We need an XY linear stage for small machine builders, the people who make bench machines for gluing, marking and camera inspection. They buy a motor-ready stage, bolt it to the bench with M6 screws and add their own motors and controller. We'd build about 300 a year. Parts and assembly should stay under €600 a stage, without motors.

It has to move a 10 kg tool in a horizontal plane, at least 180 mm one way and 100 mm the other. The tool is centred on the mounting face, with its centre of mass up to 50 mm above it. I want 0.5 m/s and 5 m/s², both axes at once. Customers' motors are NEMA 23: 38.1 mm pilot, holes on a 47.14 mm square, 14 mm shaft 30 mm long, up to 1.5 kg, about 2 N m at these speeds. They must go straight on. Tool plates have M5 holes in two rows 70 mm apart, each row with pairs 22 and 85 mm apart about the middle. Without motors the whole thing must stay within 400 x 550 mm and 165 mm high, and under 7.5 kg so one person can place it.

The axes should be square to 0.1 mm in 100 mm. It runs indoors, with light dust. If a program goes wrong, the axis should hit something soft. Customers fit the limit switches themselves from a bag in the box, so give them somewhere to put them. They must also be able to change a worn drive element on the bench with ordinary keys.

The designer's answer:

**1. What the loads come to**

The long axis moves the 10 kg tool, about 3.5 kg of stage (estimated, to be weighed) and a 1.5 kg motor. That is 15 kg x 5 m/s² = 75 N. With 15 N allowed for friction it needs 90 N. The short axis moves 10.5 kg, so 53 + 15 = 68 N.

Tipping decides the guides. With the tool at the motor's end of the short axis, tool and table hang 54 mm off the lower centreline and the motor 139 mm: 103 N x 54 mm + 15 N x 139 mm = 7.6 N m. Braking adds about 7.2 N m, since the tool's mass sits 140 mm above the lower rods.

**2. Two crossed modules, in two sizes**

A gantry on two parallel lower rails would resist tipping better. A second lower module adds about 3 kg, which breaks the 7.5 kg limit. So one module crosses another.

Two modules of the larger size would stand 9 + 73.5 + 11 + 73.5 = 167 mm high, over the limit. Two of the smaller size would put the tipping moment on rods 29.4 mm apart instead of 45 mm. I use a 60 mm wide module below and a 45 mm one above. The load face is 148.5 mm above the bench.

Travel is rail less carriage less bumpers: 340 - 130 - 10 = 200 mm below, 234 - 102 - 12 = 120 mm above. The upper rail sits 6 mm away from its motor's side, which takes some moment off the worse end.

**3. Belts, because of the speed**

A ball screw with 10 mm lead would have to turn at 3,000 rpm for 0.5 m/s, where a stepper has little torque left. A toothed belt needs far less:

- Below: 25 teeth of 5 mm, 125 mm a turn, 240 rpm, 90 N x 19.9 mm = 1.8 N m. Thirty teeth would need 2.15 N m, more than the motor has.
- Above: 15 teeth, 75 mm a turn, 400 rpm, 68 N x 11.9 mm = 0.8 N m.

The belts are polyurethane with steel cords, 25 and 15 mm wide. Each runs out along the rail's top channel and back through its hollow.

**4. Rollers on rods, because of the price**

Profiled ball rails would carry the load, but need ground rails on milled, aligned seats. At €600 I prefer hardened rods held in the extrusion, with four grooved rollers on each carriage.

The lower moment of 14.8 N m over 45 mm gives 329 N up and down. With half the 147 N weight, one rod carries about 400 N and the other is pulled up with 255 N. The rollers must therefore hold down as well as carry. Grooves do both. With both axes braking and the upper motor overhanging, the worst roller sees about 265 N down or 190 N up.

The rods are 10 and 8 mm. The rail's lips reach out past each rod's axis and so overhang the rod, by 0.5 mm on the lower rail. Two rollers on each carriage sit on fixed axles and two on eccentric ones with 0.5 mm throw, which take out the play. Oiled felts wipe the rods.

**5. Holding and tensioning the belt**

Each belt end lies with six teeth in grooves of a tension block, so teeth carry the pull, not friction. With about 240 N of set tension in the lower belt (an estimate to be tested) and 90 N of drive, that is 55 N a tooth. A thin clamp plate slides in over the belt's back and keeps the teeth down. Each block can be drawn in 3 mm. Two take up 6 mm, more than one tooth, so the belt can always be moved on by a tooth.

**6. Pulleys that come out sideways**

The lower housing's side bores are 42 mm and the pulley's flanges 41.4 mm, so a complete rotor slides out once the belt is free and one cover is off. At the drive end the coupling and bracket come off first. Bearings are 6904 below and 6901 above. They are pressed on by their inner rings only. The outer rings slide in the covers with 0.15 mm of float at each end, so the cover screws can't load the balls.

The lower pulley has a 14 mm bore inside 20 mm journals. A low 5 x 3 mm key leaves 1.3 mm of wall at the keyway's corners. A normal 5 x 5 key would leave about 0.4 mm.

**7. Fitting the customer's motor**

Each bracket has the NEMA 23 face. One size of disc coupling, 32 x 34 mm with two 14 mm bores and rated 4 N m, serves both axes. Flange distances of 58 and 54 mm let a 30 mm shaft fill the outer hub and stop at the discs. On the lower bracket the mounting screws lie behind the motor's own holes, and a 3 mm key reaches them through those. The upper flange has separate access holes.

**8. Squaring the axes**

Dowels alone can't guarantee 0.1 mm in 100 mm, because the lower carriage takes its direction from its axles. So the connecting plate turns about one close dowel, while the second stands in a 4.5 mm hole. The 0.25 mm of room at 112 mm gives 0.22 mm per 100 mm each way. The plate is set with a square and dial gauge, then clamped by four M6 screws. It is 154 mm long under the upper rail, so the tool's centre always stays above it.

**9. How the pieces are made at 300 a year**

- Rails: 6063-T6, extruded, ends milled and tapped. The section provides belt channel, rod seats, nut slots and screw ports without machining.
- Housings, end covers, carriages, tension blocks, clamp plates, brackets, plate and feet: milled 6061-T6. Casting tools for several shapes wouldn't pay, and the bores need machining anyway.
- Bearing covers: turned and milled 6061-T6. Pulleys: toothed 6061-T6 bar, turned and broached.
- Shafts, flanges and spacers: turned stainless 303. Axles: turned 42CrMo4, nickel plated.
- Rods: hardened bar, cut and chamfered.
- Bumpers: moulded silicone. Wipers: die-cut felt.
- Bought: rollers, bearings, belts, couplings, keys, dowels, screws and nuts.

**10. Assembly and service**

1. Lay the rods in the rail, roll the lips shut and slide in the slot nuts.
2. Fit rollers and wipers to the carriage, run it on, set the eccentrics and lock them.
3. Fit the tension blocks loosely, then the housings with their bumpers and far covers.
4. Slide in the rotors and close the near covers.
5. Thread the belt, lay its ends in the grooves and fit the clamp plates. Tension and lock the blocks, then close the end covers.
6. Add brackets, couplings and feet.
7. Join the modules with the plate and square them.

For a new belt, the end covers and clamp plates come off and the blocks stay. For a roller, the belt is freed, one rotor and its housing come off, and the carriage runs out.

There is no cable on the stage. The customer's upper motor lead needs a loop for 200 mm of travel.

**11. Check against the brief**

- Travel 180 x 100 mm: met, 200 x 120 mm between untouched bumpers.
- 10 kg tool: roller loads worked out above. They act along the axles, so the rollers' axial rating and the axles' strength must still be worked out; roller life and rail stiffness to be tested.
- 0.5 m/s and 5 m/s²: torque 1.8 and 0.8 N m against 2 N m, on an assumed 15 N of friction. To be tested.
- NEMA 23 motors: met on both axes; the upper flange takes M4 screws, the lower M5.
- Tool plate holes: met, eight M5.
- M6 bench mounting: met, four holes in each foot.
- 400 x 550 x 165 mm: met, 351 x 490 x 149.5 mm.
- 7.5 kg: 6.8 kg estimated, to be weighed.
- Squareness: adjustable by 0.22 mm in 100 mm each way; the pieces' tolerances must be added up against that. Result to be tested.
- Light dust: rollers and the lower pulleys' bearings are sealed and rods wiped, but belts and rods are open. The upper 6901 bearings have no seals specified yet and must become 2RS. To be tested.
- Soft stop: two silicone bumpers at each end. The lower pair must take 15 kg x (0.5 m/s)² / 2 = 1.9 J, the upper pair 1.3 J with about half the rubber. Even over its full 5 mm, a lower bumper stops the axis at 25 m/s² or more, five times normal braking. Bumper height and roller loads must be worked out for that first. To be tested.
- Switch places: met, M3 nut slots in both flanks of both rails.
- Belt change with ordinary keys: met; for the upper belt the tool plate comes off first, as it covers the lock screws.
- €600: not costed; parts and assembly must be priced for 300 a year before release. Extruded rails, rods with rollers and the shared coupling serve it.

A weak spot I accept: the plate covers the lower eccentric nuts, so adjusting them means squaring the axes again. One stays open: the upper motor flange stands 1 mm above the load face, so a tool plate that reaches, from its centre, over 57 mm along the short axis and over 70 mm across it can hit it and needs a spacer, which isn't in the model yet. Buyers must be asked how wide their plates are.

design.py (build123d, millimetres) builds the pieces and their assembly, and ends with product, the parts list, where each made piece names the folder of its shop programs. Its other words: bodies: what moves as one, the first standing still; joins: how the copies of a body hold; joints: a tree, each at 0 in the pose drawn; stops: copies that meet at the end of a range; couples: gears, screws, belts and cables; order: each copy with the way it comes from, and how far; show: about six seconds of the product at work; stands: false if it is held, hung or bolted down; mounted: what a wall, door or bench holds; carries: the load of its use; yearly: how many are made in a year; spec: the ratings, loads, sizes and flows of such a product; tools: tool points with their payload. Part 1 of 2:

FILE: design.py
"""Belt-driven XY stage: a size 45 roller module crossed on a size 60 module, sold without motors."""

from functools import cache
from math import cos, degrees, pi, radians, sin, sqrt, tan

from build123d import *


# A module's pieces are drawn with x along the rail, y across it and z up from the rail's underside.

# Metric screws, by size
PITCH = {3: 0.5, 4: 0.7, 5: 0.8, 6: 1.0, 8: 1.25}
TAP_DRILL = {3: 2.5, 4: 3.3, 5: 4.2, 6: 5.0, 8: 6.8}
CLEARANCE = {3: 3.4, 4: 4.5, 5: 5.5, 6: 6.6}
COUNTERBORE = {3: 6.0, 4: 7.5, 5: 9.5, 6: 11.0}
HEAD = {3: 5.5, 4: 7.0, 5: 8.5, 6: 10.0}
KEY_SIZE = {3: 2.5, 4: 3.0, 5: 4.0, 6: 5.0}
NUT = {4: (7.0, 3.2, 5.0), 6: (10.0, 5.2, 7.0)}  # ISO 10511: across flats, height of the hexagon, height
LOW_HEAD_H, LOW_HEAD_KEY = 3.5, 3.0  # DIN 7984 M5
SUNK_HEAD_D, SUNK_HEAD_H = 8.0, 2.3  # DIN 7991 M4
SQUARE_NUT_W, SQUARE_NUT_H = 8.0, 4.0  # DIN 557 M5
DRILL_POINT = 140
EDGE = 0.3  # broken edges and the mouths of tapped holes
LEAD_IN = 0.5
RING_PLAY = 0.1  # of a spacer or flange on its shaft, and of a stud in its hole
TIP_CHAMFER = 0.7  # on a turned thread, by its pitch
SLIP, AXLE_SLIP = 0.03, 0.02  # come off a spigot or a shaft that slides in
SEAT_OVER, SEAT_PLAY = 0.01, 0.02  # a bearing is pressed on its k6 journal and slides in its H7 seat
CENTRE_DEPTH = 2.5  # the 60 degree centre hole in a driven shaft's end
DOWEL_D, DOWEL_L, DOWEL_SEAT, DOWEL_FIT, DOWEL_DRILL, REAM_SHORT = 4.0, 10.0, 6.0, 0.02, 3.8, 0.6  # ISO 2338: tight in the plate, free in carriage and rail
SWING_D = 4.5  # the lower carriage's second dowel hole leaves room to square the axes

# HTD 5M belt and its grooves
BELT_PITCH, BELT_BACK, BELT_LAND = 5.0, 1.17, 0.57  # back and land lie so far from the cords
TOOTH_R, TOOTH_DROP = 1.49, 0.57  # the tip's centre lies so far under the land
GROOVE_R, GROOVE_TIP_R = 1.6, 0.4

# NEMA 23 motor face, for a servo or geared stepper
NEMA_W, NEMA_R, NEMA_HOLES, NEMA_PILOT, NEMA_PLAY = 56.0, 3.0, 47.14, 38.1, 0.05
WEB_T, WEB_H, WINDOW_R = 5.5, 35.0, 3.0
MOTOR_SHAFT_D, MOTOR_SHAFT_L = 14.0, 30.0
LUG_W, LUG_PLAY = 4.0, 0.5  # the lower bracket's pilot

# Slots for M5 square nuts under both rails
SLOT_SCREW, SLOT_LIP, SLOT_PLAY, SLOT_DEPTH = 5, 2.0, 0.4, 7.4
FLUTE_PITCH, FLUTE_R, FLUTE_DEPTH = 1.5, 1.5, 0.12
ROD_PROUD, ROD_SOCKET, SOCKET_PLAY = 3.0, 4.0, 0.5  # the rods' ends locate the housings, within the extrusion's tolerance
ROD_PLAY, LIP_FLARE = 0.2, 0.6  # as extruded, a rod's seat is open and its top lip stands up
LIP_GROOVE = 0.8  # left by the roll that shuts the bottom lip
PORT_THREAD = 14.0

# Housings and covers
COVER_SCREW, COVER_SCREW_L, END_SCREW_L, END_THREAD = 4, 10.0, 8.0, 7.2
BELT_SLOT_H, BELT_SLOT_R, BELT_SLOT_SIDE = 6.5, 2.5, 2.0
END_SPIGOT, END_SPIGOT_PLAY = 1.5, 0.1
NOTCH_R, SCALLOP_R, SCALLOP_DEPTH = 1.5, 30.0, 1.1
STEM_L, STEM_HOLE, STEM_GRIP = 7.0, 10.0, 0.3  # the bumpers' stems grow longer as their holes squeeze them
BARBS, BARB_PITCH, BARB_L, BARB_H = 3, 1.6, 1.2, 0.25
FLANGE_T, RING_RELIEF = 1.0, 0.5
END_FLOAT = 0.15  # each outer ring can slide so far, so that the covers can't load the balls
BADGE_DEPTH, FIELD_R, SPOKE_BLEND, HUB_CHAMFER = 0.6, 1.5, 1.5, 0.8
HEAD_RELIEF = 0.2  # the covers' screw heads lie so far under the face, and so far clear of the housing
COVER_SINK_D = COVER_SCREW + 2 * (SUNK_HEAD_H + HEAD_RELIEF)

# Carriages
RECESS, TOP_FLUTE = 0.8, 0.35
BADGE_L, BADGE_W = 24.0, 7.0
THROW, ROLLER_ROOM, SPACER_T, AXLE_HEAD_H, AXLE_SHORT = 0.5, 0.7, 1.5, 2.0, 0.3
ROLLER_PRELOAD, ROLLER_PLAY, GROOVE_OVER = 0.04, 0.01, 0.05  # the eccentric axles press all four rollers onto the rods
WIPER_L, WIPER_W, WIPER_T, WIPER_R, WIPER_PRESS = 16.0, 8.0, 8.0, 3.0, 0.8

# Belt anchors: the belt's teeth lie in grooves of the tension block, and the clamp plate, slid in over its back, keeps them there
TENSION_TRAVEL, BLOCK_ROOM, BLOCK_PLAY, BLOCK_POCKET_R, BLOCK_R = 3.0, 4.0, 0.2, 3.0, 2.0  # two blocks take up more than one tooth
SLEEVE_L, SLEEVE_FLOOR, CLAMP_TEETH, FIRST_GROOVE, WINDOW_PLAY, CLAMP_PLAY = 31.0, 6.0, 6, 3.0, 0.6, 0.1
CLAMP_T, CLAMP_NOSE_R = 2.3, 1.5
CLAMP_SHORT, CLAMP_LEAD, TAB_T, TAB_RIM, THREAD_SPARE = 1.0, 0.7, 2.5, 0.25, 1.5

# Couplings: one size for both axes
COUPLING_D, COUPLING_L, COUPLING_SCREW, COUPLING_SCREW_L, COUPLING_SCREW_Y, DISC_GAP, SLIT = 32.0, 34.0, 4, 10.0, 11.3, 4.0, 0.8
COUPLING_HUB_L = (COUPLING_L - DISC_GAP) / 2
SHAFT_SHORT = 2.0  # a driven shaft stops so far short of the discs


class Module:
    """What follows from a module's sizes."""

    def __init__(self):
        self.pitch_r = self.teeth * BELT_PITCH / (2 * pi)
        self.belt_top = self.axis_z + self.pitch_r + BELT_BACK
        self.land_z = self.axis_z + self.pitch_r - BELT_LAND
        self.block_l = self.setback + SLEEVE_L
        self.tab_w = HEAD[self.draw_screw] + 2 * TAB_RIM
        self.centres = self.rail_l + 2 * self.axis_x
        self.stroke = self.rail_l - self.carriage_l - 2 * self.bumper_h
        self.roller_y = self.rod_y + self.rod_d / 2 + self.roller_d / 2 - self.roller_groove
        self.roller_z = self.rod_z - self.roller_w / 2
        self.roller_roof = self.roller_z + self.roller_w + SPACER_T
        self.axle_l = self.carriage_top - AXLE_SHORT - self.roller_z
        self.wiper_y = self.rod_y + self.rod_d / 2 - WIPER_PRESS + WIPER_W / 2
        self.cover_screws = [(self.cover_d / 2 * cos(radians(a)), self.cover_d / 2 * sin(radians(a))) for a in self.cover_angles]
        self.seat_y = self.width / 2 - self.bearing_depth  # a bearing's outer face
        # A coupling is set along its shaft so that the motor's shaft fills the outer hub and stops at the discs
        self.coupling_at = self.bracket_l - MOTOR_SHAFT_L - DISC_GAP - COUPLING_HUB_L


class Lower(Module):
    name, width, at = "Lower", 60.0, -10.0  # at: the carriage's place from the rail's middle

    # Rail; half of its outline, below the lips and between them, and of its hollow as (y, z, corner radius)
    rail_l, rail_h = 340.0, 57.5
    rod_d, rod_y, rod_z = 10.0, 22.5, 49.5
    lip_y, lip_r, lip_groove_z = 24.7, 2.5, 43.4
    shoulder = [(width / 2, 0, 0.5), (width / 2, 39.3, 0.5), (27.8, 39.8, 0.5), (27.3, 41.2, 0.5), (lip_y, 41.5, 0.5)]
    channel = [(16, rail_h, 4), (16, 46.2, 1.5)]
    hollow = [(4.2, 13.4, 3.5), (4.2, 2.4, 1), (8.6, 2.4, 1), (8.6, 9.6, 1.5), (22.3, 9.6, 1), (22.3, 12.3, 1), (26.8, 12.3, 1), (26.8, 30.4, 1), (23.8, 30.4, 1),
              (23.8, 39, 1), (21.2, 42.2, 2), (17, 44.2, 2), (13.3, 44.2, 1), (13.3, 37.3, 3.8), (4.7, 37.3, 3.8), (4.7, 44.2, 1)]
    side_slots = [(35.6, 3.2, 1.4, 5.7, 4.0), (5.8, 5.3, 1.6, 8.3, 5.5)]  # z, mouth, lip, chamber height, depth: for DIN 562 nuts M3 and M5
    flank_z, flank_flutes = 18.5, 10
    slot_y, ports, port_screw, port_screw_l = 15.0, [(-9, 41.5), (9, 41.5), (0, 9.4)], 5, 20.0

    # Housing
    housing_l, housing_h, housing_r, axis_x, axis_z = 69.0, 67.0, 2.0, 37.0, 36.0
    wall, cavity_w, cavity_z, cavity_r = 9.0, 30.0, (5.0, 62.0), 6.5
    grooves, groove_pitch, groove_w, groove_depth, rib_h = 8, 4.3, 2.5, 1.2, 0.0
    notches = [(7.0, 32.6, 38.6, 4.0), (9.0, -2.0, 10.5, 5.5)]  # length, from z, to z, depth: the ways in for slot nuts
    side_holes, side_screw, side_thread, side_lead = NEMA_HOLES, 5, 19.5, EDGE  # a key reaches the bracket's screws through the motor's holes
    end_screws = [(23.0, 6.0), (23.0, 54.0)]
    bumper_y, bumper_z, bumper_l, bumper_w, bumper_h, bumper_r, stem_d = 22.0, 62.5, 13.0, 9.0, 5.0, 3.0, 5.0

    # Bearing cover
    cover_d, cover_gap, cover_depth, cover_angles, cover_hole = 54.0, 0.2, 7.0, (-90, -18, 54, 126, 198), 21.0
    dish_d, dish_depth, spoke_w = (24.0, 38.0), COVER_SCREW + HEAD_RELIEF, 9.5
    bore_d, bearing, bearing_depth = 42.0, (20.0, 37.0, 9.0), 6.5  # 6904

    # End cover
    end_t, end_face, end_face_r = 6.0, (56.0, 1.5, 63.0), 3.0  # face: width, from z, to z
    rim, boss_r, panel_depth = 2.5, 6.0, 2.5
    diamond_z, diamond, diamond_depth, bar_w, bar_depth = 33.0, 29.0, 0.8, 3.0, 1.5

    # Pulley, stub and belt
    teeth, belt_w, pulley_w, hub_l = 25, 25.0, 26.0, 52.0
    flange_d, flange_hub_d = 41.4, 24.0
    key, key_seat, keyway_to, lock_screw = (5.0, 3.0, 20.0), 1.9, 8.3, (4, 8.0)  # DIN 6885-3 key: width, height, length

    # Carriage
    carriage_l, carriage_w, carriage_r, carriage_z, carriage_top = 130.0, 115.0, 9.0, 40.5, 73.5
    tunnel_w, tunnel_z, tunnel_r, recess_w, top_flutes = 58.0, 58.4, 4.0, 58.0, (16.0, 19.0, 22.0, 25.0)
    load_holes, load_screw, load_thread = [(57.0, 47.0), (16.0, 41.0), (0.0, 47.0)], 6, 13.0
    roller_type, roller_d, roller_w, roller_groove, roller_ring_d = "SG25", 30.0, 14.0, 1.5, 13.0
    roller_x, dowels = 38.0, [(25.0, -50.0), (-25.0, 50.0)]  # the plate swings about the first dowel
    axle_d, axle_head_d, axle_socket, stud, nut_well = 8, 12.0, 4.0, 6, (16.0, 8.5)

    # Tension block
    block_w, block_top, hump_w, hump_top, sleeve_w = 49.0, 65.0, 27.0, 70.5, 29.4
    setback, setback_w, mouth_angle = 5.5, 31.0, 30.0  # between its wings the block stands back for the screws' heads
    draw_screw, draw_y, draw_z, middle_z, middle_seat = 5, 9.0, 65.2, 65.8, setback
    draw_screw_l, draw_thread, middle_screw_l = 45.0, 15.0, 12.0
    lock_x, lock_y, lock_seat, lock, lock_l = 9.5, 20.0, 69.0, 4, 10.0

    # Motor bracket and coupling, measured out from the housing's side
    bracket_l, base, base_r, base_t, base_hole, motor_t, bracket_screw_l = 58.0, (58.0, 58.0), 5.0, 8.0, 24.0, 6.5, 20.0
    pilot_h = 1.5
    coupling_turn = 90.0


class Upper(Module):
    name, width, at = "Upper", 45.0, -31.0

    # Rail
    rail_l, rail_h = 234.0, 42.5
    rod_d, rod_y, rod_z = 8.0, 14.7, 37.0
    lip_y, lip_r, lip_groove_z = 16.5, 1.0, 31.9
    shoulder = [(width / 2, 0, 0.5), (width / 2, 28.5, 0.5), (19.8, 28.8, 0.5), (19.3, 30.2, 0.5), (lip_y, 30.5, 0.5)]
    channel = [(9.5, rail_h, 1), (9.5, 30.2, 1.5)]
    hollow = [(3.6, 12.6, 2.5), (3.6, 9.3, 0.6), (16, 9.3, 1), (16, 2, 1), (19.6, 2, 1), (19.6, 20.2, 1), (17, 20.2, 1), (17, 26.4, 1), (15, 28.4, 1),
              (9.6, 28.4, 0.6), (9.6, 22.4, 3), (2.4, 22.4, 3), (2.4, 28.4, 0.6)]
    side_slots = [(24.7, 3.2, 1.3, 5.7, 3.7)]  # for DIN 562 nuts M3
    flank_z, flank_flutes = 13.5, 9
    slot_y, ports, port_screw, port_screw_l = 10.0, [(-6, 26), (6, 26), (0, 9)], 4, 16.0

    # Housing
    housing_l, housing_h, housing_r, axis_x, axis_z = 49.0, 51.5, 1.0, 28.0, 28.0
    wall, cavity_w, cavity_z, cavity_r = 7.0, 23.0, (5.0, 48.5), 5.5
    grooves, groove_pitch, groove_w, groove_depth, rib_h = 6, 3.5, 2.0, 2.5, 2.5
    ribs_w, rib_start, rib_ramp = 22.5, 15.0, 30.0
    notches = [(7.0, 21.7, 27.7, 3.7)]
    side_holes, side_screw, side_thread, side_lead = 30.0, 4, 14.0, 0.7
    end_screws = [(17.3, 4.5), (17.3, 48.0)]
    bumper_y, bumper_z, bumper_l, bumper_w, bumper_h, bumper_r, stem_d = 17.5, 46.5, 7.5, 7.5, 6.0, 2.5, 4.0

    # Bearing cover
    cover_d, cover_gap, cover_depth, cover_angles, cover_hole = 34.0, 0.4, 3.5, (90, -20, 200), 14.5
    dish_d, dish_depth = (21.0, 22.0), 1.5
    bore_d, bearing, bearing_depth = 27.0, (12.0, 24.0, 6.0), 3.5  # 6901

    # End cover
    end_t, bulge_t, bulge_z, bulge_r, bulge_top = 2.5, 7.5, 31.0, 62.5, 41.5
    rib_t, rib_foot, rib_slope, dot_z, badge, badge_z, slit_z = 9.3, 20.0, 35.0, 22.0, (20.5, 6.0), 27.0, 32.0

    # Pulley, shafts and belt
    teeth, belt_w, pulley_w, hub_l = 15, 15.0, 17.0, 40.4
    flange_d, flange_hub_d = 26.4, 15.0
    key, key_seat, keyway_to = (4.0, 4.0, 16.0), 2.5, 7.8  # DIN 6885-1 key

    # Carriage
    carriage_l, carriage_w, carriage_r, carriage_z, carriage_top = 102.0, 86.0, 5.0, 29.5, 55.0
    tunnel_w, tunnel_z, tunnel_r, recess_w, top_flutes = 41.0, 43.2, 2.0, 38.0, (9.8, 12.0, 14.2, 16.4)
    load_holes, load_screw, load_thread = [(42.5, 35.0), (11.0, 35.0)], 5, 10.0
    roller_type, roller_d, roller_w, roller_groove, roller_ring_d = "SG20", 24.0, 11.0, 1.2, 10.0
    roller_x, dowels = 27.0, []
    axle_d, axle_head_d, axle_socket, stud, nut_well = 6, 9.0, 3.0, 4, (12.0, 6.0)

    # Tension block
    block_w, block_top, hump_w, hump_top, sleeve_w = 36.0, 49.3, 14.0, 51.5, 17.6
    setback, setback_w, mouth_angle = 3.0, 22.0, 45.0
    draw_screw, draw_y, draw_z, middle_z, middle_seat = 3, 8.0, 46.3, 46.7, 7.0
    draw_screw_l, draw_thread, middle_screw_l = 40.0, 9.5, 8.0
    lock_x, lock_y, lock_seat, lock, lock_l = 7.0, 12.5, 50.8, 4, 6.0

    # Motor bracket and coupling
    bracket_l, base, base_r, base_t, base_hole, motor_t, bracket_screw_l = 54.0, (56.0, 44.0), 4.0, 4.0, 16.0, 6.0, 12.0
    pilot_h, access_d = 1.2, 11.0
    pilot_d = dish_d[1] - (dish_d[1] - dish_d[0]) * pilot_h / dish_depth - SLIP
    coupling_turn = 30.0


LOWER, UPPER = Lower(), Upper()

# Feet: for M6 screws in the bench
FOOT_L, FOOT_W, FOOT_T, FOOT_R, FOOT_HOLES, FOOT_SCREW = 58.0, 93.0, 9.0, 10.0, (40.0, 75.0), 6
FOOT_SLOT_X, FOOT_SCREW_L, SINK = 15.0, 10.0, 5.5

# Connecting plate: x along the lower rail, y along the upper
PLATE_T, WING_L, WING_W, BAY_W, BAY_X, PLATE_R, WING_R = 11.0, 154.0, 63.0, 61.0, 34.5, 9.0, 7.0
EAR_SINK, EAR_SCREW_L = 6.5, 16.0
WING_SCREW_Y, WING_SCREW_L = 67.0, 12.0
UPPER_OFFSET = -6.0  # the upper rail's middle from the plate's
WING_DOWELS = [(0, -WING_SCREW_Y), (0, WING_SCREW_Y)]

DOWN = (Align.CENTER, Align.CENTER, Align.MAX)
UP = (Align.CENTER, Align.CENTER, Align.MIN)
CUT = Mode.SUBTRACT


# ---------------------------------------------------------------- sketches, planes and holes

def outline(corners):
    """A face through corners (a, b) or (a, b, radius)."""
    points, edges, turns = [Vector(*c[:2]) for c in corners], [], []
    for k, (here, corner) in enumerate(zip(points, corners)):
        back, ahead = (points[k - 1] - here).normalized(), (points[(k + 1) % len(points)] - here).normalized()
        radius, half = sum(corner[2:]), radians(back.get_angle(ahead)) / 2
        turns.append((here + back * radius / tan(half), here + ahead * radius / tan(half)))
        if radius:
            edges.append(Edge.make_three_point_arc(turns[k][0], here + (back + ahead).normalized() * (radius / sin(half) - radius), turns[k][1]))
    edges += [Edge.make_line(turns[k - 1][1], turns[k][0]) for k in range(len(turns)) if (turns[k - 1][1] - turns[k][0]).length > 1e-6]
    face = Face(Wire(edges))
    return Sketch([face if face.normal_at().Z > 0 else -face])


def span(a0, a1, b0, b1, radius=None):
    """A rectangle between its limits."""
    return outline([(a, b, radius) if radius else (a, b) for a, b in ((a0, b0), (a1, b0), (a1, b1), (a0, b1))])


def both_halves(half):
    return half + [(-a, *rest) for a, *rest in reversed(half)]


def pairs(points):
    return [(side * a, b) for a, b in points for side in (-1, 1)]


def fours(a, b):
    return [(-a, -b), (a, -b), (-a, b), (a, b)]


def turn(profile):
    """Revolves a profile of (radius, z) about z."""
    revolve(Plane.XZ * outline(profile), Axis.Z)


def top(z):
    return Plane.XY.offset(z)


def underside(z):
    return Plane((0, 0, z), x_dir=(1, 0, 0), z_dir=(0, 0, -1))


def end(x, way):
    """The end at x that looks along way: across and up."""
    return Plane((x, 0, 0), x_dir=(0, way, 0), z_dir=(way, 0, 0))


def side(m, way):
    """A housing's side, about the pulley's axis: along and up."""
    return Plane((m.axis_x, way * m.width / 2, m.axis_z), x_dir=(-way, 0, 0), z_dir=(0, way, 0))


def bore(d, depth, lead=0.0):
    Cylinder(d / 2, depth, align=DOWN, mode=CUT)
    if lead:
        Cone(d / 2, d / 2 + lead, lead, align=DOWN, mode=CUT)


def drilled_depth(size, thread):
    return thread + 3 * PITCH[size]


def drilled(d, depth):
    bore(d, depth)
    with Locations((0, 0, -depth)):
        Cone(0, d / 2, d / 2 / tan(radians(DRILL_POINT / 2)), align=DOWN, mode=CUT)


def tapped(size, thread, lead=EDGE):
    """A blind tapped hole, with the drill's run-on and point."""
    bore(size, thread, lead)
    drilled(TAP_DRILL[size], drilled_depth(size, thread))


def dowel_sizes(tight):
    """The reamer's diameter and depth."""
    return (DOWEL_D - DOWEL_FIT, DOWEL_SEAT) if tight else (DOWEL_D + DOWEL_FIT, DOWEL_L - DOWEL_SEAT + LEAD_IN)


def dowel_hole(tight):
    d, depth = dowel_sizes(tight)
    bore(d, depth, EDGE)
    drilled(DOWEL_DRILL, depth + REAM_SHORT)


def swing_hole():
    bore(SWING_D, EDGE, EDGE)
    drilled(SWING_D, dowel_sizes(tight=False)[1])


def counterbored(size, sink, depth):
    bore(COUNTERBORE[size], sink)
    bore(CLEARANCE[size], depth)


def countersunk(d):
    Cone(0, d / 2, d / 2, align=DOWN, mode=CUT)


def hex_socket(flats, z, depth):
    with BuildSketch(top(z)) as socket:
        RegularPolygon(flats / 2, 6, major_radius=False)
    extrude(socket.sketch, amount=depth, mode=CUT)


# ---------------------------------------------------------------- rails and rods

def flank_w(m):
    return m.flank_flutes * FLUTE_PITCH


def rail_section(m, rolled=True):
    """With the lips rolled shut on the rods, or open as extruded."""
    half = m.width / 2
    flank_r = (flank_w(m) ** 2 / 4 + SCALLOP_DEPTH ** 2) / (2 * SCALLOP_DEPTH)
    flank_y = half - SCALLOP_DEPTH + flank_r
    flute_step = degrees(FLUTE_PITCH / flank_r)
    groove = [(m.lip_y, m.lip_groove_z - LIP_GROOVE), (m.lip_y - LIP_GROOVE, m.lip_groove_z), (m.lip_y, m.lip_groove_z + LIP_GROOVE)]
    lips = groove + [(m.lip_y, m.rail_h, m.lip_r)] if rolled else [(m.lip_y, m.rail_h + LIP_FLARE, m.lip_r)]
    with BuildSketch() as section:
        add(outline(both_halves(m.shoulder + lips + m.channel)))
        add(outline(both_halves(m.hollow)), mode=CUT)
        for way in (-1, 1):
            if rolled:
                with Locations((way * m.rod_y, m.rod_z)):
                    Circle(m.rod_d / 2, mode=CUT)
            else:
                with Locations((way * (m.rod_y + m.rod_d / 2), m.rod_z)):
                    SlotCenterToCenter(m.rod_d, m.rod_d + ROD_PLAY, mode=CUT)
            with Locations((way * flank_y, m.flank_z)):  # the hollow, fluted flank
                Circle(flank_r, mode=CUT)
                first = 90 + way * 90 - flute_step * (m.flank_flutes - 1) / 2
                with PolarLocations(flank_r + FLUTE_DEPTH - FLUTE_R, m.flank_flutes, first, flute_step * m.flank_flutes):
                    Circle(FLUTE_R, mode=CUT)
            for z, mouth, lip, chamber, depth in m.side_slots:  # for limit switches and brackets
                add(span(way * (half - depth), way * (half + 1), z - mouth / 2, z + mouth / 2), mode=CUT)
                add(span(way * (half - depth), way * (half - lip), z - chamber / 2, z + chamber / 2, 0.4), mode=CUT)
            with Locations((way * m.slot_y, 0)):
                neck, room = CLEARANCE[SLOT_SCREW] / 2, (SQUARE_NUT_W + SLOT_PLAY) / 2
                add(span(-neck, neck, -1, SLOT_DEPTH, 0.4), mode=CUT)
                add(span(-room, room, SLOT_LIP, SLOT_LIP + SQUARE_NUT_H + SLOT_PLAY), mode=CUT)
        for y, z in m.ports:  # screw ports, open toward the hollow
            with Locations((y, z)):
                Circle(TAP_DRILL[m.port_screw] / 2, mode=CUT)
                Rectangle(TAP_DRILL[m.port_screw] / 2, m.port_screw, align=(Align.CENTER, Align.MAX if y else Align.MIN), mode=CUT)
    return section.sketch


def rail_dowels(m):
    return [(y - UPPER_OFFSET, x) for x, y in WING_DOWELS] if m is UPPER else []


def rail(m, rolled=True):
    with BuildPart() as part:
        extrude(Plane.YZ * rail_section(m, rolled), amount=m.rail_l / 2, both=True)
        for way in (-1, 1):
            with Locations(end(way * m.rail_l / 2, way)), Locations(m.ports):
                bore(m.port_screw, PORT_THREAD)
        for place in rail_dowels(m):
            with Locations(underside(0)), Locations(place):
                dowel_hole(tight=False)
    return part.part


def rod_length(m):
    return m.rail_l + 2 * ROD_PROUD


def rod(m):
    with BuildPart() as part:
        Cylinder(m.rod_d / 2, rod_length(m))
        chamfer(part.edges().filter_by(GeomType.CIRCLE), LEAD_IN)
    return part.part


def make_lower_rail():
    return rail(LOWER)


def make_upper_rail():
    return rail(UPPER)


def make_lower_rod():
    return rod(LOWER)


def make_upper_rod():
    return rod(UPPER)


# ---------------------------------------------------------------- pulley housings and their covers

def cavity(m, inset=0.0):
    return span(inset - m.cavity_w / 2, m.cavity_w / 2 - inset, m.cavity_z[0] + inset, m.cavity_z[1] - inset, m.cavity_r - inset)


def belt_slots(m):
    half, reach = m.belt_w / 2 + BELT_SLOT_SIDE, m.pitch_r - (TOOTH_DROP + TOOTH_R + BELT_LAND - BELT_BACK) / 2
    return [span(-half, half, z - BELT_SLOT_H / 2, z + BELT_SLOT_H / 2, BELT_SLOT_R) for z in (m.axis_z - reach, m.axis_z + reach)]


def groove_places(m):
    return [(k - (m.grooves - 1) / 2) * m.groove_pitch for k in range(m.grooves)]


def housing(m):
    """The face that meets the rail lies at x = 0."""
    half, crown = m.width / 2, m.housing_h + m.rib_h
    with BuildPart() as part:
        extrude(Plane.YZ * outline(both_halves([(half, 0), (half, m.housing_h, m.housing_r)])), amount=m.housing_l, dir=(1, 0, 0))
        if m.rib_h:
            ramp = m.rib_h / tan(radians(m.rib_ramp))
            ribs = outline([(m.rib_start, m.housing_h), (m.housing_l, m.housing_h), (m.housing_l, crown), (m.rib_start + ramp, crown)])
            extrude(Plane.XZ * ribs, amount=m.ribs_w / 2, both=True)
        with Locations([(m.housing_l / 2, y, crown) for y in groove_places(m)]):
            Box(m.housing_l, m.groove_w, m.groove_depth, align=DOWN, mode=CUT)

        # The open end
        extrude(end(m.housing_l, 1) * cavity(m), amount=m.housing_l - m.wall, dir=(-1, 0, 0), mode=CUT)
        with Locations(end(m.housing_l, 1)), Locations(pairs(m.end_screws)):
            tapped(COVER_SCREW, END_THREAD)

        # The wall at the rail
        for slot in belt_slots(m):
            extrude(Plane.YZ * slot, amount=m.wall, dir=(1, 0, 0), mode=CUT)
        with Locations(end(0, -1)):
            with Locations(m.ports):
                bore(CLEARANCE[m.port_screw], m.wall)
            with Locations(pairs([(m.rod_y, m.rod_z)])):
                bore(m.rod_d + SOCKET_PLAY, ROD_SOCKET, EDGE)
            with Locations(pairs([(m.bumper_y, m.bumper_z)])):
                bore(m.stem_d, STEM_HOLE, EDGE)

        # The sides
        for way in (-1, 1):
            with Locations(side(m, way)):
                bore(m.cover_d, m.cover_depth)
                with Locations((0, 0, -m.cover_depth)):
                    bore(m.bore_d, half - m.cover_depth, LEAD_IN)
                with Locations(fours(m.side_holes / 2, m.side_holes / 2)):
                    bore(m.side_screw, m.side_thread, m.side_lead)
                with Locations(m.cover_screws):  # the heads straddle the seam and bear on the cover first
                    bore(COVER_SCREW, m.side_thread)
                    bore(CLEARANCE[COVER_SCREW], m.cover_depth)
                    if m is LOWER:
                        bore(COUNTERBORE[COVER_SCREW], m.dish_depth + HEAD_RELIEF)
                    else:
                        countersunk(COVER_SINK_D + HEAD_RELIEF)
            for length, z0, z1, depth in m.notches:
                extrude(Plane.XZ.offset(-way * half) * span(-length, length, z0, z1, NOTCH_R), amount=depth, dir=(0, -way, 0), mode=CUT)
            with Locations((0, way * (half + SCALLOP_R - SCALLOP_DEPTH), m.flank_z)):  # runs the rail's hollow flank out
                Sphere(SCALLOP_R, mode=CUT)
    return part.part


def make_lower_housing():
    return housing(LOWER)


def make_upper_housing():
    return housing(UPPER)


def cover_outside(m):
    """From the spigot's end to the face, as (radius, z); the face lies at z = 0."""
    foot, spigot, flange = -m.bearing_depth - m.bearing[2], (m.bore_d - SLIP) / 2, (m.cover_d - m.cover_gap) / 2
    return [(spigot - EDGE, foot), (spigot, foot + EDGE), (spigot, -m.cover_depth), (flange, -m.cover_depth), (flange, 0)]


def cover_dish(m):
    return [(m.dish_d[1] / 2, 0), (m.dish_d[0] / 2, -m.dish_depth), (m.cover_hole / 2, -m.dish_depth)]


def cover_inside(m):
    """From the bearing seat's mouth to the shaft's hole. Only the outer ring can meet the floor."""
    bore_d, outer_d, width = m.bearing
    foot, seat, relief = -m.bearing_depth - width, (outer_d + SEAT_PLAY) / 2, round((bore_d + 2 * outer_d) / 6, 1)
    return [(seat + LEAD_IN, foot), (seat, foot + LEAD_IN), (seat, END_FLOAT - m.bearing_depth), (relief, END_FLOAT - m.bearing_depth),
            (relief, RING_RELIEF - m.bearing_depth), (m.cover_hole / 2, RING_RELIEF - m.bearing_depth)]


def spokes(m, play=0.0):
    with BuildSketch() as star:
        for angle in m.cover_angles:
            Rectangle(m.cover_d, m.spoke_w + 2 * play, rotation=angle, align=(Align.MIN, Align.CENTER))
    return star.sketch


def make_lower_bearing_cover():
    m = LOWER
    with BuildPart() as part:
        turn(cover_outside(m) + cover_dish(m) + cover_inside(m)[::-1])
        with BuildPart(mode=CUT) as fields:
            with BuildSketch():
                Circle(m.cover_d / 2 + SPOKE_BLEND)
                add(spokes(m), mode=CUT)
            extrude(amount=-m.dish_depth)
            fillet(fields.edges().group_by(Axis.Z)[0].filter_by(GeomType.LINE), SPOKE_BLEND)
        with Locations(m.cover_screws):
            counterbored(COVER_SCREW, m.dish_depth, m.cover_depth)
    return part.part


def make_upper_bearing_cover():
    m = UPPER
    with BuildPart() as part:
        turn(cover_outside(m) + cover_dish(m) + cover_inside(m)[::-1])
        with Locations(m.cover_screws):
            bore(CLEARANCE[COVER_SCREW], m.cover_depth)
            countersunk(COVER_SINK_D)
    return part.part


def end_outline(m):
    return outline(both_halves([(m.width / 2, 0), (m.width / 2, m.housing_h, m.housing_r)]))


def end_face(m):
    width, z0, z1 = m.end_face
    return span(-width / 2, width / 2, z0, z1, m.end_face_r)


def end_panel(m):
    """The sunken field inside the rim and the screws' bosses."""
    width, z0, z1 = m.end_face
    with BuildSketch() as panel:
        add(span(m.rim - width / 2, width / 2 - m.rim, z0 + m.rim, z1 - m.rim))
        for y, z in pairs(m.end_screws):
            with Locations((y, z + (m.boss_r if z > m.diamond_z else -m.boss_r))):
                SlotCenterToCenter(2 * m.boss_r, 2 * m.boss_r, rotation=90, mode=CUT)
    return panel.sketch


def diamond(m):
    with BuildSketch() as sketch:
        with Locations((0, m.diamond_z)):
            Rectangle(m.diamond, m.diamond, rotation=45)
    return sketch.sketch


def diamond_bars(m):
    """A bar along each side of the diamond, running on past one corner into the rim."""
    with BuildSketch() as sketch:
        add(diamond(m))
        for angle in (45, 135, 225, 315):
            with Locations(Pos(0, m.diamond_z) * Rot(0, 0, angle)):
                add(span(-m.diamond / 2, m.diamond, m.diamond / 2, m.diamond / 2 + m.bar_w))
    return sketch.sketch


def badge_pocket(length, width, at):
    with BuildSketch() as sketch:
        with Locations(at):
            SlotOverall(length, width)
    return sketch.sketch


def round_cornered(sketch):
    return Sketch([Face(face.outer_wire().offset_2d(-FIELD_R).offset_2d(FIELD_R)) for face in sketch.faces()])


def end_fields(m):
    """The steps of the end cover's relief, each with its depth."""
    panel = round_cornered(end_panel(m))
    return [(panel, m.diamond_depth), (panel - diamond(m), m.bar_depth), (round_cornered(end_panel(m) - diamond_bars(m)), m.panel_depth),
            (badge_pocket(BADGE_L, BADGE_W, (0, m.diamond_z)), m.diamond_depth + BADGE_DEPTH)]


def make_lower_end_cover():
    """The face that meets the housing lies at z = 0; y is up."""
    m = LOWER
    face = top(m.end_t)
    with BuildPart() as part:
        extrude(face * end_face(m), amount=m.end_t, dir=(0, 0, -1), taper=-45)
        extrude(end_outline(m), amount=m.end_t, dir=(0, 0, 1), mode=Mode.INTERSECT)
        extrude(cavity(m, END_SPIGOT_PLAY), amount=END_SPIGOT, dir=(0, 0, -1))
        for field, depth in end_fields(m):
            extrude(face * field, amount=depth, dir=(0, 0, -1), mode=CUT)
        with Locations(face), Locations(pairs(m.end_screws)):
            counterbored(COVER_SCREW, COVER_SCREW, m.end_t)
    return part.part


def bulge_section(m):
    """As (up, out from the housing)."""
    with BuildSketch() as sketch:
        with Locations((m.bulge_z, m.bulge_t - m.bulge_r)):
            Circle(m.bulge_r)
        add(span(0, m.bulge_top, m.end_t, m.rib_t), mode=Mode.INTERSECT)
    return sketch.sketch


def rib_section(m, drop=0.0):
    crown = m.housing_h + m.rib_h - drop
    return outline([(m.rib_foot, 0), (crown, 0), (crown - m.rib_t * tan(radians(m.rib_slope)), m.rib_t), (m.rib_foot, m.rib_t)])


def make_upper_end_cover():
    """The housing's ribs run on over its slope and down its face."""
    m = UPPER
    with BuildPart() as part:
        extrude(end_outline(m), amount=m.end_t, dir=(0, 0, 1))
        extrude(cavity(m, END_SPIGOT_PLAY), amount=END_SPIGOT, dir=(0, 0, -1))
        extrude(Plane.YZ * bulge_section(m), amount=m.width / 2, both=True)
        extrude(Plane.YZ * rib_section(m), amount=m.ribs_w / 2, both=True)
        slope_groove = span(m.slit_z, m.housing_h + m.rib_h, 0, m.rib_t) - rib_section(m, m.groove_depth)
        for x in groove_places(m):
            extrude(Plane.YZ.offset(x) * slope_groove, amount=m.groove_w / 2, both=True, mode=CUT)
        with BuildSketch(top(m.bulge_t)):
            with Locations([(x, m.dot_z) for x in groove_places(m)]):
                Circle(m.groove_w / 2)
            with Locations([(x, m.housing_h) for x in groove_places(m)]):
                SlotCenterToCenter(2 * (m.housing_h - m.slit_z), m.groove_w, rotation=90)
        extrude(amount=m.rib_t - m.bulge_t, mode=CUT)
        extrude(top(m.rib_t) * badge_pocket(*m.badge, (0, m.badge_z)), amount=-BADGE_DEPTH, mode=CUT)
        with Locations(top(m.rib_t)), Locations(pairs(m.end_screws)):
            counterbored(COVER_SCREW, m.rib_t - m.end_t, m.rib_t)
    return part.part


def bumper(m):
    with BuildPart() as part:
        with BuildSketch():
            SlotOverall(m.bumper_l, m.bumper_w) if m.bumper_l > m.bumper_w else Circle(m.bumper_w / 2)
        extrude(amount=m.bumper_h)
        fillet(part.edges().group_by(Axis.Z)[-1], m.bumper_r)
        r = (m.stem_d + STEM_GRIP) / 2
        barbs = [(r + out, -k * BARB_PITCH - down) for k in range(1, BARBS + 1) for out, down in ((0, 0), (BARB_H, 0), (0, BARB_L))]
        turn([(0, 0), (r, 0), *barbs, (r, LEAD_IN - STEM_L), (r - LEAD_IN, -STEM_L), (0, -STEM_L)])
    return part.part


def make_lower_bumper():
    return bumper(LOWER)


def make_upper_bumper():
    return bumper(UPPER)


# ---------------------------------------------------------------- pulleys and shafts

def pulley_section(m):
    """Toothed bar for an HTD 5M belt: round grooves with rounded mouths."""
    tip_r = m.pitch_r - BELT_LAND
    groove, reach = Vector(tip_r - TOOTH_DROP, 0), tip_r - GROOVE_TIP_R
    x = (groove.X ** 2 + reach ** 2 - (GROOVE_R + GROOVE_TIP_R) ** 2) / (2 * groove.X)
    mouth = Vector(x, sqrt(reach ** 2 - x ** 2))
    flank, land = groove + (mouth - groove).normalized() * GROOVE_R, mouth.normalized() * tip_r
    with BuildLine() as half_tooth:
        RadiusArc(groove - Vector(GROOVE_R, 0), flank, GROOVE_R)
        RadiusArc(flank, land, -GROOVE_TIP_R)
        RadiusArc(land, Vector(tip_r, 0).rotate(Axis.Z, 180 / m.teeth), -tip_r)
        mirror(about=Plane.XZ)
    with BuildSketch() as section:
        make_face([edge.rotate(Axis.Z, k * 360 / m.teeth) for k in range(m.teeth) for edge in half_tooth.edges()])
    return section.sketch


def keyed_bore(m, d, length):
    Cylinder(d / 2, length, mode=CUT)
    Box(m.keyway_to, m.key[0], length, align=(Align.MIN, Align.CENTER, Align.CENTER), mode=CUT)
    for face in (top(length / 2), underside(-length / 2)):
        with Locations(face):
            bore(d, EDGE, EDGE)


def make_lower_pulley():
    """Its hollow hub takes the drive stub, or a cross shaft to a second module."""
    m = LOWER
    with BuildPart() as part:
        Cylinder((m.bearing[0] + SEAT_OVER) / 2, m.hub_l)
        chamfer(part.edges().filter_by(GeomType.CIRCLE), HUB_CHAMFER)
        extrude(pulley_section(m), amount=m.pulley_w / 2, both=True)
        keyed_bore(m, MOTOR_SHAFT_D, m.hub_l)
        with Locations(end(m.pitch_r, 1)):
            bore(m.lock_screw[0], m.pitch_r)
    return part.part


def make_upper_pulley():
    m = UPPER
    with BuildPart() as part:
        extrude(pulley_section(m), amount=m.pulley_w / 2, both=True)
        keyed_bore(m, m.bearing[0], m.pulley_w)
    return part.part


def flange_profile(m):
    """From the hub's end, which meets a bearing's inner ring, to the face on the pulley at z = 0."""
    length = m.seat_y - m.bearing[2] - m.pulley_w / 2
    return [(m.flange_hub_d / 2, length), (m.flange_hub_d / 2, FLANGE_T), (m.flange_d / 2, FLANGE_T), (m.flange_d / 2, 0)]


def flange_bore(m):
    return m.bearing[0] + RING_PLAY


def pulley_flange(m):
    with BuildPart() as part:
        profile = flange_profile(m)
        turn([*profile, (flange_bore(m) / 2, 0), (flange_bore(m) / 2, profile[0][1])])
    return part.part


def make_lower_pulley_flange():
    return pulley_flange(LOWER)


def make_upper_pulley_flange():
    return pulley_flange(UPPER)


def shaft_steps(m, driven=True):
    """(diameter, from z, to z), about the pulley's middle. A driven shaft ends in its coupling's first hub.
    Above, bearings, flanges and pulley are stacked against a shoulder; the idler's is a head on the far side"""
    tip, coupled = m.width / 2 + m.coupling_at + COUPLING_HUB_L - SHAFT_SHORT, MOTOR_SHAFT_D - SLIP
    if m is LOWER:
        return [(coupled, -m.hub_l / 2, tip)]
    return [(m.bearing[0] + SEAT_OVER, -m.hub_l / 2, m.seat_y), (coupled, m.seat_y, tip if driven else m.width / 2 - m.dish_depth)]


def key_floor(m):
    return (MOTOR_SHAFT_D if m is LOWER else m.bearing[0]) / 2 - m.key_seat


def shaft(m, driven=True):
    with BuildPart() as part:
        for d, z0, z1 in shaft_steps(m, driven):
            with Locations((0, 0, z0)):
                Cylinder(d / 2, z1 - z0, align=UP)
        rims = part.edges().filter_by(GeomType.CIRCLE).sort_by(Axis.Z)
        chamfer([rims[0], rims[-1]], LEAD_IN)
        if driven:
            with Locations(underside(-m.hub_l / 2)):
                Cone(0, CENTRE_DEPTH * tan(radians(30)), CENTRE_DEPTH, align=DOWN, mode=CUT)
        with BuildSketch(end(key_floor(m), 1)):
            SlotOverall(m.key[2], m.key[0], rotation=90)
        extrude(amount=m.key[1], mode=CUT)
    return part.part


def make_lower_drive_stub():
    return shaft(LOWER)


def make_upper_drive_shaft():
    return shaft(UPPER)


def make_upper_idler_shaft():
    return shaft(UPPER, driven=False)


# ---------------------------------------------------------------- carriages

def roller_places(m):
    """The axles' holes: two fixed at -y, two eccentric at +y."""
    return fours(m.roller_x, m.roller_y)


def load_places(m):
    return sorted({place for x, y in m.load_holes for place in fours(x, y)})


def pocket_wall(m):
    return m.carriage_l / 2 - m.block_l - BLOCK_ROOM


def block_pocket(m, width):
    """At the end toward +x."""
    half = width / 2 + BLOCK_PLAY
    return span(pocket_wall(m), m.carriage_l, -half, half, BLOCK_POCKET_R)


def pocket_mouth(m, flare=0.0):
    """The stretch of the hump's pocket whose sides slope."""
    half = m.hump_w / 2 + BLOCK_PLAY + flare
    return span(m.carriage_l / 2 - m.setback - BLOCK_POCKET_R - flare, m.carriage_l, -half, half, BLOCK_POCKET_R + flare)


def draw_places(m):
    return pairs([(m.draw_y, m.draw_z)])


def wiper_pocket(m):
    """At the side toward +y."""
    return span(-WIPER_L / 2, WIPER_L / 2, 0, m.wiper_y + WIPER_W / 2, WIPER_R)


def lock_slots(m):
    """The middles of the slots for the screws that lock the tension blocks."""
    return fours(m.carriage_l / 2 - m.lock_x - TENSION_TRAVEL / 2, m.lock_y)


def carriage(m):
    face, floor, mouth_h = top(m.carriage_top), m.carriage_top - RECESS, m.hump_top + BLOCK_PLAY - m.block_top
    with BuildPart() as part:
        with BuildSketch(face):
            RectangleRounded(m.carriage_l, m.carriage_w, m.carriage_r)
        extrude(amount=m.carriage_z - m.carriage_top)
        chamfer(part.edges().group_by(Axis.Z)[-1], EDGE)

        # The load face
        recess = outline(both_halves([(m.recess_w / 2, floor), (m.recess_w / 2 + RECESS, m.carriage_top)]))
        extrude(Plane.YZ * recess, amount=m.carriage_l / 2, both=True, mode=CUT)
        with Locations(face):
            with Locations(load_places(m)):
                tapped(m.load_screw, m.load_thread)
            if m.dowels:
                with Locations(m.dowels[0]):
                    dowel_hole(tight=False)
                with Locations(m.dowels[1]):
                    swing_hole()
            with Locations(roller_places(m)[:2]):
                bore(m.axle_d, m.carriage_top - m.roller_roof, EDGE)
            with Locations(roller_places(m)[2:]):
                bore(*m.nut_well)
                bore(m.stud + RING_PLAY, m.carriage_top - m.roller_roof)
        for y, z in pairs([(y, floor) for y in m.top_flutes]):
            extrude(Plane.YZ * outline([(y - TOP_FLUTE, z), (y, z - TOP_FLUTE), (y + TOP_FLUTE, z)]), amount=m.carriage_l / 2, both=True, mode=CUT)
        extrude(top(floor) * badge_pocket(BADGE_L, BADGE_W, (0, 0)), amount=-BADGE_DEPTH, mode=CUT)
        for width, z in ((COUNTERBORE[m.lock], m.lock_seat), (CLEARANCE[m.lock], m.block_top)):
            with BuildSketch(face):
                with Locations(lock_slots(m)):
                    SlotCenterToCenter(TENSION_TRAVEL, width)
            extrude(amount=z - m.carriage_top, mode=CUT)

        # The underside
        extrude(Plane.YZ * span(-m.tunnel_w / 2, m.tunnel_w / 2, 0, m.tunnel_z, m.tunnel_r), amount=m.carriage_l / 2, both=True, mode=CUT)
        with BuildSketch(top(m.roller_roof)):
            with Locations(roller_places(m)):
                SlotCenterToCenter(2 * THROW, m.roller_d + 2 * ROLLER_ROOM)
        extrude(amount=-m.roller_roof, mode=CUT)
        for way, half_turn in ((1, Rot(0, 0, 0)), (-1, Rot(0, 0, 180))):
            extrude(half_turn * wiper_pocket(m), amount=m.rod_z + WIPER_T / 2, dir=(0, 0, 1), mode=CUT)
            for width, z in ((m.block_w, m.block_top), (m.hump_w, m.hump_top + BLOCK_PLAY)):
                extrude(half_turn * block_pocket(m, width), amount=z, dir=(0, 0, 1), mode=CUT)
            mouth = pocket_mouth(m, mouth_h * tan(radians(m.mouth_angle)))
            extrude(top(m.block_top) * half_turn * mouth, amount=mouth_h, taper=m.mouth_angle, mode=CUT)
            with Locations(end(way * (pocket_wall(m) + LEAD_IN), way)), Locations(draw_places(m)):
                tapped(m.draw_screw, m.draw_thread + LEAD_IN, lead=0)
    return part.part


def make_lower_carriage():
    return carriage(LOWER)


def make_upper_carriage():
    return carriage(UPPER)


def block_plan(m, width):
    """Its inner corners are rounded to pass into those of the pocket."""
    return outline([(0, -width / 2), (0, width / 2), (-m.block_l, width / 2, BLOCK_R), (-m.block_l, -width / 2, BLOCK_R)])


def block_window(m):
    """Width, height and the height of its middle. Without the clamp plate, the belt passes over the grooves."""
    roof = m.belt_top + CLAMP_T + CLAMP_PLAY
    return m.belt_w + WINDOW_PLAY, roof - m.land_z, (roof + m.land_z) / 2


def clamp_grooves(m):
    return [-m.setback - FIRST_GROOVE - k * BELT_PITCH for k in range(CLAMP_TEETH)]


def middle_thread(m):
    return m.middle_screw_l - TAB_T + THREAD_SPARE


def tension_block(m):
    """Wings for the lock screws, a hump for the draw screws and a sleeve for the belt's end. The wings end at x = 0."""
    (width, height, z), floor = block_window(m), m.land_z - SLEEVE_FLOOR
    with BuildPart() as part:
        extrude(top(m.tunnel_z) * block_plan(m, m.block_w), amount=m.block_top - m.tunnel_z)
        extrude(top(m.block_top) * block_plan(m, m.hump_w), amount=m.hump_top - m.block_top)
        extrude(top(floor) * span(-m.block_l, 0, -m.sleeve_w / 2, m.sleeve_w / 2), amount=m.tunnel_z - floor)
        extrude(span(-m.setback, 0, -m.setback_w / 2, m.setback_w / 2), amount=m.hump_top, mode=CUT)

        # The window and its toothed floor
        with BuildSketch(Plane.XZ):
            with Locations([(x, m.land_z - TOOTH_DROP) for x in clamp_grooves(m)]):
                Circle(GROOVE_R)
        extrude(amount=m.sleeve_w / 2, both=True, mode=CUT)
        with Locations((-m.block_l / 2, 0, z)):
            Box(m.block_l, width, height, mode=CUT)

        # The seat for the clamp plate's tab, and the screws' holes
        tab = m.tab_w / 2 + BLOCK_PLAY
        extrude(top(z) * span(-m.middle_seat - TAB_T, 0, -tab, tab), amount=m.hump_top - z, mode=CUT)
        with Locations(end(-m.middle_seat - TAB_T, 1)), Locations((0, m.middle_z)):
            tapped(m.draw_screw, middle_thread(m))
        with Locations(end(-m.setback, 1)), Locations(draw_places(m)):
            bore(CLEARANCE[m.draw_screw], SLEEVE_L)
        with Locations([(-m.lock_x, way * m.lock_y, m.block_top) for way in (-1, 1)]):
            bore(m.lock, m.block_top - m.tunnel_z)
    return part.part


def make_lower_tension_block():
    return tension_block(LOWER)


def make_upper_tension_block():
    return tension_block(UPPER)


def clamp_length(m):
    return m.block_l - CLAMP_SHORT


def clamp_tab(m):
    return span(-m.middle_seat - TAB_T, -m.middle_seat, -m.tab_w / 2, m.tab_w / 2)


def tab_height(m):
    return m.hump_top - BLOCK_PLAY - m.belt_top


def clamp_plate(m):
    """It lies on the belt's back at z = 0, with its round nose at x = 0. The middle screw holds it by its tab; the belt's pull passes it by."""
    with BuildPart() as part:
        Box(clamp_length(m), m.belt_w, CLAMP_T, align=(Align.MAX, Align.CENTER, Align.MIN))
        chamfer(part.edges().filter_by(Axis.Y).group_by(Axis.X)[0], CLAMP_LEAD)
        fillet(part.edges().filter_by(Axis.Y).group_by(Axis.X)[-1].sort_by(Axis.Z)[-1], CLAMP_NOSE_R)
        extrude(clamp_tab(m), amount=tab_height(m))
        with Locations(end(-m.middle_seat, 1)), Locations((0, m.middle_z - m.belt_top)):
            bore(CLEARANCE[m.draw_screw], TAB_T)
    return part.part


def make_lower_clamp_plate():
    return clamp_plate(LOWER)


def make_upper_clamp_plate():
    return clamp_plate(UPPER)


def journal_l(m):
    return m.roller_w + SPACER_T - AXLE_SHORT

def axle_thread(m, eccentric):
    """Size, and where it begins above the head."""
    return (m.stud, m.carriage_top - m.nut_well[1] - m.roller_z - 2) if eccentric else (m.axle_d, m.roller_w + LEAD_IN)


def axle(m, eccentric):
    """The head bears at z = 0 and has a hexagon socket."""
    size, start = (m.stud, journal_l(m)) if eccentric else axle_thread(m, False)
    with BuildPart() as part:
        Cylinder(m.axle_head_d / 2, AXLE_HEAD_H, align=DOWN)
        chamfer(part.edges().sort_by(Axis.Z)[0], EDGE)
        Cylinder((m.axle_d - AXLE_SLIP) / 2, start, align=UP)
        with Locations((THROW if eccentric else 0, 0, start)):
            Cylinder(size / 2, m.axle_l - start, align=UP)
        chamfer(part.edges().sort_by(Axis.Z)[-1], TIP_CHAMFER * PITCH[size])
        hex_socket(m.axle_socket, -AXLE_HEAD_H, m.axle_socket)
        with Locations(underside(-AXLE_HEAD_H)):
            bore(m.axle_socket, m.axle_socket + 1)
    return part.part


def make_lower_fixed_axle():
    return axle(LOWER, False)


def make_lower_eccentric_axle():
    return axle(LOWER, True)


def make_upper_fixed_axle():
    return axle(UPPER, False)


def make_upper_eccentric_axle():
    return axle(UPPER, True)


def ring(bore_d, outer_d, width):
    with BuildPart() as part:
        Cylinder(outer_d / 2, width, align=UP)
        Cylinder(bore_d / 2, width, align=UP, mode=CUT)
    return part.part


def spacer_sizes(m):
    return m.axle_d + RING_PLAY, m.axle_head_d, SPACER_T


def make_lower_roller_spacer():
    return ring(*spacer_sizes(LOWER))


def make_upper_roller_spacer():
    return ring(*spacer_sizes(UPPER))


def wiper_corners():
    return both_halves([(WIPER_L / 2, -WIPER_W / 2), (WIPER_L / 2, WIPER_W / 2, WIPER_R)])


def make_wiper():
    with BuildPart() as part:
        extrude(outline(wiper_corners()), amount=WIPER_T, dir=(0, 0, 1))
    return part.part


# ---------------------------------------------------------------- brackets, plate and feet

def bracket_window(m):
    """Between the webs, as (along the rail, out from the housing)."""
    return span(WEB_T - NEMA_W / 2, NEMA_W / 2 - WEB_T, m.base_t, m.bracket_l - m.motor_t, WINDOW_R)


def bracket_pilot(m):
    """Below, five lugs between the cover's spokes fit the housing's recess; above, a spigot fits the cover's dish."""
    with BuildSketch() as pilot:
        if m is LOWER:
            Circle((m.cover_d - SLIP) / 2)
            Circle(m.cover_d / 2 - LUG_W, mode=CUT)
            add(spokes(m, LUG_PLAY), mode=CUT)
        else:
            Circle(m.pilot_d / 2)
    return pilot.sketch


def motor_bracket(m):
    """It bears on the housing at z = 0; y is up."""
    with BuildPart() as part:
        with BuildSketch():
            RectangleRounded(*m.base, m.base_r)
        extrude(amount=m.base_t)
        Box(NEMA_W, WEB_H, m.bracket_l, align=UP)
        extrude(Plane.XZ * bracket_window(m), amount=WEB_H / 2, both=True, mode=CUT)
        with BuildSketch(top(m.bracket_l)):
            RectangleRounded(NEMA_W, NEMA_W, NEMA_R)
        extrude(amount=-m.motor_t)
        extrude(bracket_pilot(m), amount=m.pilot_h, dir=(0, 0, -1))
        with Locations(top(m.bracket_l)):  # NEMA 23
            bore(NEMA_PILOT + NEMA_PLAY, m.motor_t, EDGE)
            with Locations(fours(NEMA_HOLES / 2, NEMA_HOLES / 2)):
                bore(m.side_screw, m.motor_t, EDGE)
            if m is UPPER:  # lets a key reach the screws in the base
                with Locations(fours(m.side_holes / 2, m.side_holes / 2)):
                    bore(m.access_d, m.motor_t + WINDOW_R)
        with Locations(top(m.base_t)):
            bore(m.base_hole, m.bracket_l)
            with Locations(fours(m.side_holes / 2, m.side_holes / 2)):
                bore(CLEARANCE[m.side_screw], m.base_t)
    return part.part


def make_lower_motor_bracket():
    return motor_bracket(LOWER)


def make_upper_motor_bracket():
    return motor_bracket(UPPER)


def plate_outline():
    ear_x, ear_y = LOWER.carriage_l / 2, LOWER.carriage_w / 2
    quarter = [(BAY_X, BAY_W / 2, PLATE_R), (ear_x, BAY_W / 2, PLATE_R), (ear_x, ear_y, PLATE_R), (WING_W / 2, ear_y, WING_R), (WING_W / 2, WING_L / 2, WING_R)]
    return outline(both_halves([(x, -y, r) for x, y, r in reversed(quarter)] + quarter))


def make_connecting_plate():
    """Four ears on the lower carriage, two wings under the upper rail; the bays leave the belt's lock screws free.
    Two dowels in each face place it. On the carriage it is swung until the axes are square, and the ears' screws clamp it there"""
    with BuildPart() as part:
        extrude(plate_outline(), amount=PLATE_T, dir=(0, 0, 1))
        chamfer(part.edges().group_by(Axis.Z)[-1], EDGE)
        with Locations(top(PLATE_T)), Locations(fours(*LOWER.load_holes[0])):
            counterbored(LOWER.load_screw, EAR_SINK, PLATE_T)
        with Locations(underside(0)), Locations(fours(UPPER.slot_y, WING_SCREW_Y)):
            counterbored(SLOT_SCREW, SINK, PLATE_T)
        with Locations(top(PLATE_T)), Locations(WING_DOWELS):
            dowel_hole(tight=True)
        with Locations([Pos(x, y) * Location(underside(0)) for x, y in LOWER.dowels]):
            dowel_hole(tight=True)
    return part.part


def make_foot():
    with BuildPart() as part:
        with BuildSketch():
            RectangleRounded(FOOT_L, FOOT_W, FOOT_R)
        extrude(amount=FOOT_T)
        chamfer(part.edges().group_by(Axis.Z)[-1], EDGE)
        with Locations(top(FOOT_T)), GridLocations(*FOOT_HOLES, 2, 2):
            counterbored(FOOT_SCREW, FOOT_SCREW, FOOT_T)
        with Locations(underside(0)), Locations(fours(FOOT_SLOT_X, LOWER.slot_y)):
            counterbored(SLOT_SCREW, SINK, FOOT_T)
    return part.part


# ---------------------------------------------------------------- bought parts

@cache
def make_cap_screw(size, length, low=False):
    head_h, key = (LOW_HEAD_H, LOW_HEAD_KEY) if low else (size, KEY_SIZE[size])
    with BuildPart() as part:
        Cylinder(HEAD[size] / 2, head_h, align=UP)
        Cylinder(size / 2, length, align=DOWN)
        rims = part.edges().filter_by(GeomType.CIRCLE).sort_by(Axis.Z)
        chamfer([rims[0], rims[-1]], size / 10)
        hex_socket(key, head_h, -0.55 * head_h)
    return part.part


def make_sunk_screw(size, length):
    with BuildPart() as part:
        head = [(SUNK_HEAD_D / 2, 0), (SUNK_HEAD_D / 2, (SUNK_HEAD_D - size) / 2 - SUNK_HEAD_H), (size / 2, -SUNK_HEAD_H)]
        turn([(0, 0), *head, (size / 2, 0.4 - length), (size / 2 - 0.4, -length), (0, -length)])
        hex_socket(KEY_SIZE[size - 1], 0, -1.8)
    return part.part


def make_set_screw(size, length):
    with BuildPart() as part:
        Cylinder(size / 2, length, align=DOWN)
        chamfer(part.edges().sort_by(Axis.Z)[0], 0.12 * size)
        hex_socket(size / 2, 0, -0.4 * size)
    return part.part


def make_nut(size):
    flats, hexagon_h, height = NUT[size]
    with BuildPart() as part:
        with BuildSketch():
            RegularPolygon(flats / 2, 6, major_radius=False)
        extrude(amount=hexagon_h)
        Cylinder(0.47 * flats, height, align=UP)
        Cylinder(size / 2, height, align=UP, mode=CUT)
    return part.part


def make_slot_nut():
    with BuildPart() as part:
        Box(SQUARE_NUT_W, SQUARE_NUT_W, SQUARE_NUT_H, align=UP)
        Cylinder(SLOT_SCREW / 2, SQUARE_NUT_H, align=UP, mode=CUT)
    return part.part


def make_dowel():
    with BuildPart() as part:
        Cylinder(DOWEL_D / 2, DOWEL_L, align=UP)
        chamfer(part.edges().filter_by(GeomType.CIRCLE), DOWEL_D / 10)
    return part.part


def make_key(m):
    with BuildPart() as part:
        with BuildSketch(end(key_floor(m), 1)):
            SlotOverall(m.key[2], m.key[0], rotation=90)
        extrude(amount=m.key[1])
    return part.part


def make_bearing_ring(m, outer):
    bore_d, outer_d, width = m.bearing
    split = bore_d + 0.32 * (outer_d - bore_d)
    return ring(split + 2 * SLIP, outer_d, width) if outer else ring(bore_d, split, width)


def make_roller(m):
    """The grooved outer ring of a double-row track roller."""
    groove_r = m.rod_d / 2 + GROOVE_OVER
    with BuildPart() as part:
        add(ring(m.roller_ring_d + ROLLER_PLAY, m.roller_d, m.roller_w))
        with Locations((0, 0, m.roller_w / 2)):
            Torus(m.roller_d / 2 - m.roller_groove + ROLLER_PRELOAD + groove_r, groove_r, mode=CUT)
    return part.part


def coupling_screw_place():
    """On a hub: the clamp screw crosses the slit."""
    return Pos(COUPLING_SCREW_Y, COUPLING_SCREW - 1, -COUPLING_SCREW - 1) * Rot(-90, 0, 0)


def make_coupling_hub():
    """Its outer face lies at z = 0."""
    size, jaw = COUPLING_SCREW, 2 * COUPLING_SCREW + 2
    with BuildPart() as part:
        Cylinder(COUPLING_D / 2, COUPLING_HUB_L, align=DOWN)
        chamfer(part.edges().filter_by(GeomType.CIRCLE), LEAD_IN)
        bore(MOTOR_SHAFT_D, COUPLING_HUB_L, EDGE)
        Box(COUPLING_D, SLIT, jaw, align=DOWN, mode=CUT)
        extrude(top(-jaw) * span(0, COUPLING_D, -SLIT / 2, COUPLING_D), amount=SLIT, dir=(0, 0, -1), mode=CUT)
        with PolarLocations((COUPLING_D + MOTOR_SHAFT_D) / 4, 2, 90):
            bore(size, size)
        with Locations(coupling_screw_place()):
            Cylinder(COUNTERBORE[size] / 2, COUPLING_D, align=UP, mode=CUT)
            bore(CLEARANCE[size], size - 1)
            bore(size, COUPLING_D)
    return part.part


def make_coupling_discs():
    """The spring steel disc pack, with its washers toward each hub in turn."""
    bolt_r = (COUPLING_D + MOTOR_SHAFT_D) / 4
    with BuildPart() as part:
        Cylinder(COUPLING_D / 2 - LEAD_IN, DISC_GAP / 3)
        Cylinder(MOTOR_SHAFT_D / 2 + LEAD_IN, DISC_GAP, mode=CUT)
        for start, align in ((0, UP), (90, DOWN)):
            with PolarLocations(bolt_r, 2, start + 45):
                Cylinder(COUPLING_D / 2 - bolt_r - 1, DISC_GAP / 2, align=align)
    return part.part


def belt_teeth(m):
    """Each tooth's way along the cords from the top of the idler, counted off from the tension block on the drive's side."""
    first = m.centres / 2 + m.at + m.carriage_l / 2 + clamp_grooves(m)[-1]
    spare = int((m.carriage_l / 2 - m.block_l) / BELT_PITCH)
    return [first + (k - spare) * BELT_PITCH for k in range(int(2 * m.centres / BELT_PITCH) + m.teeth)]
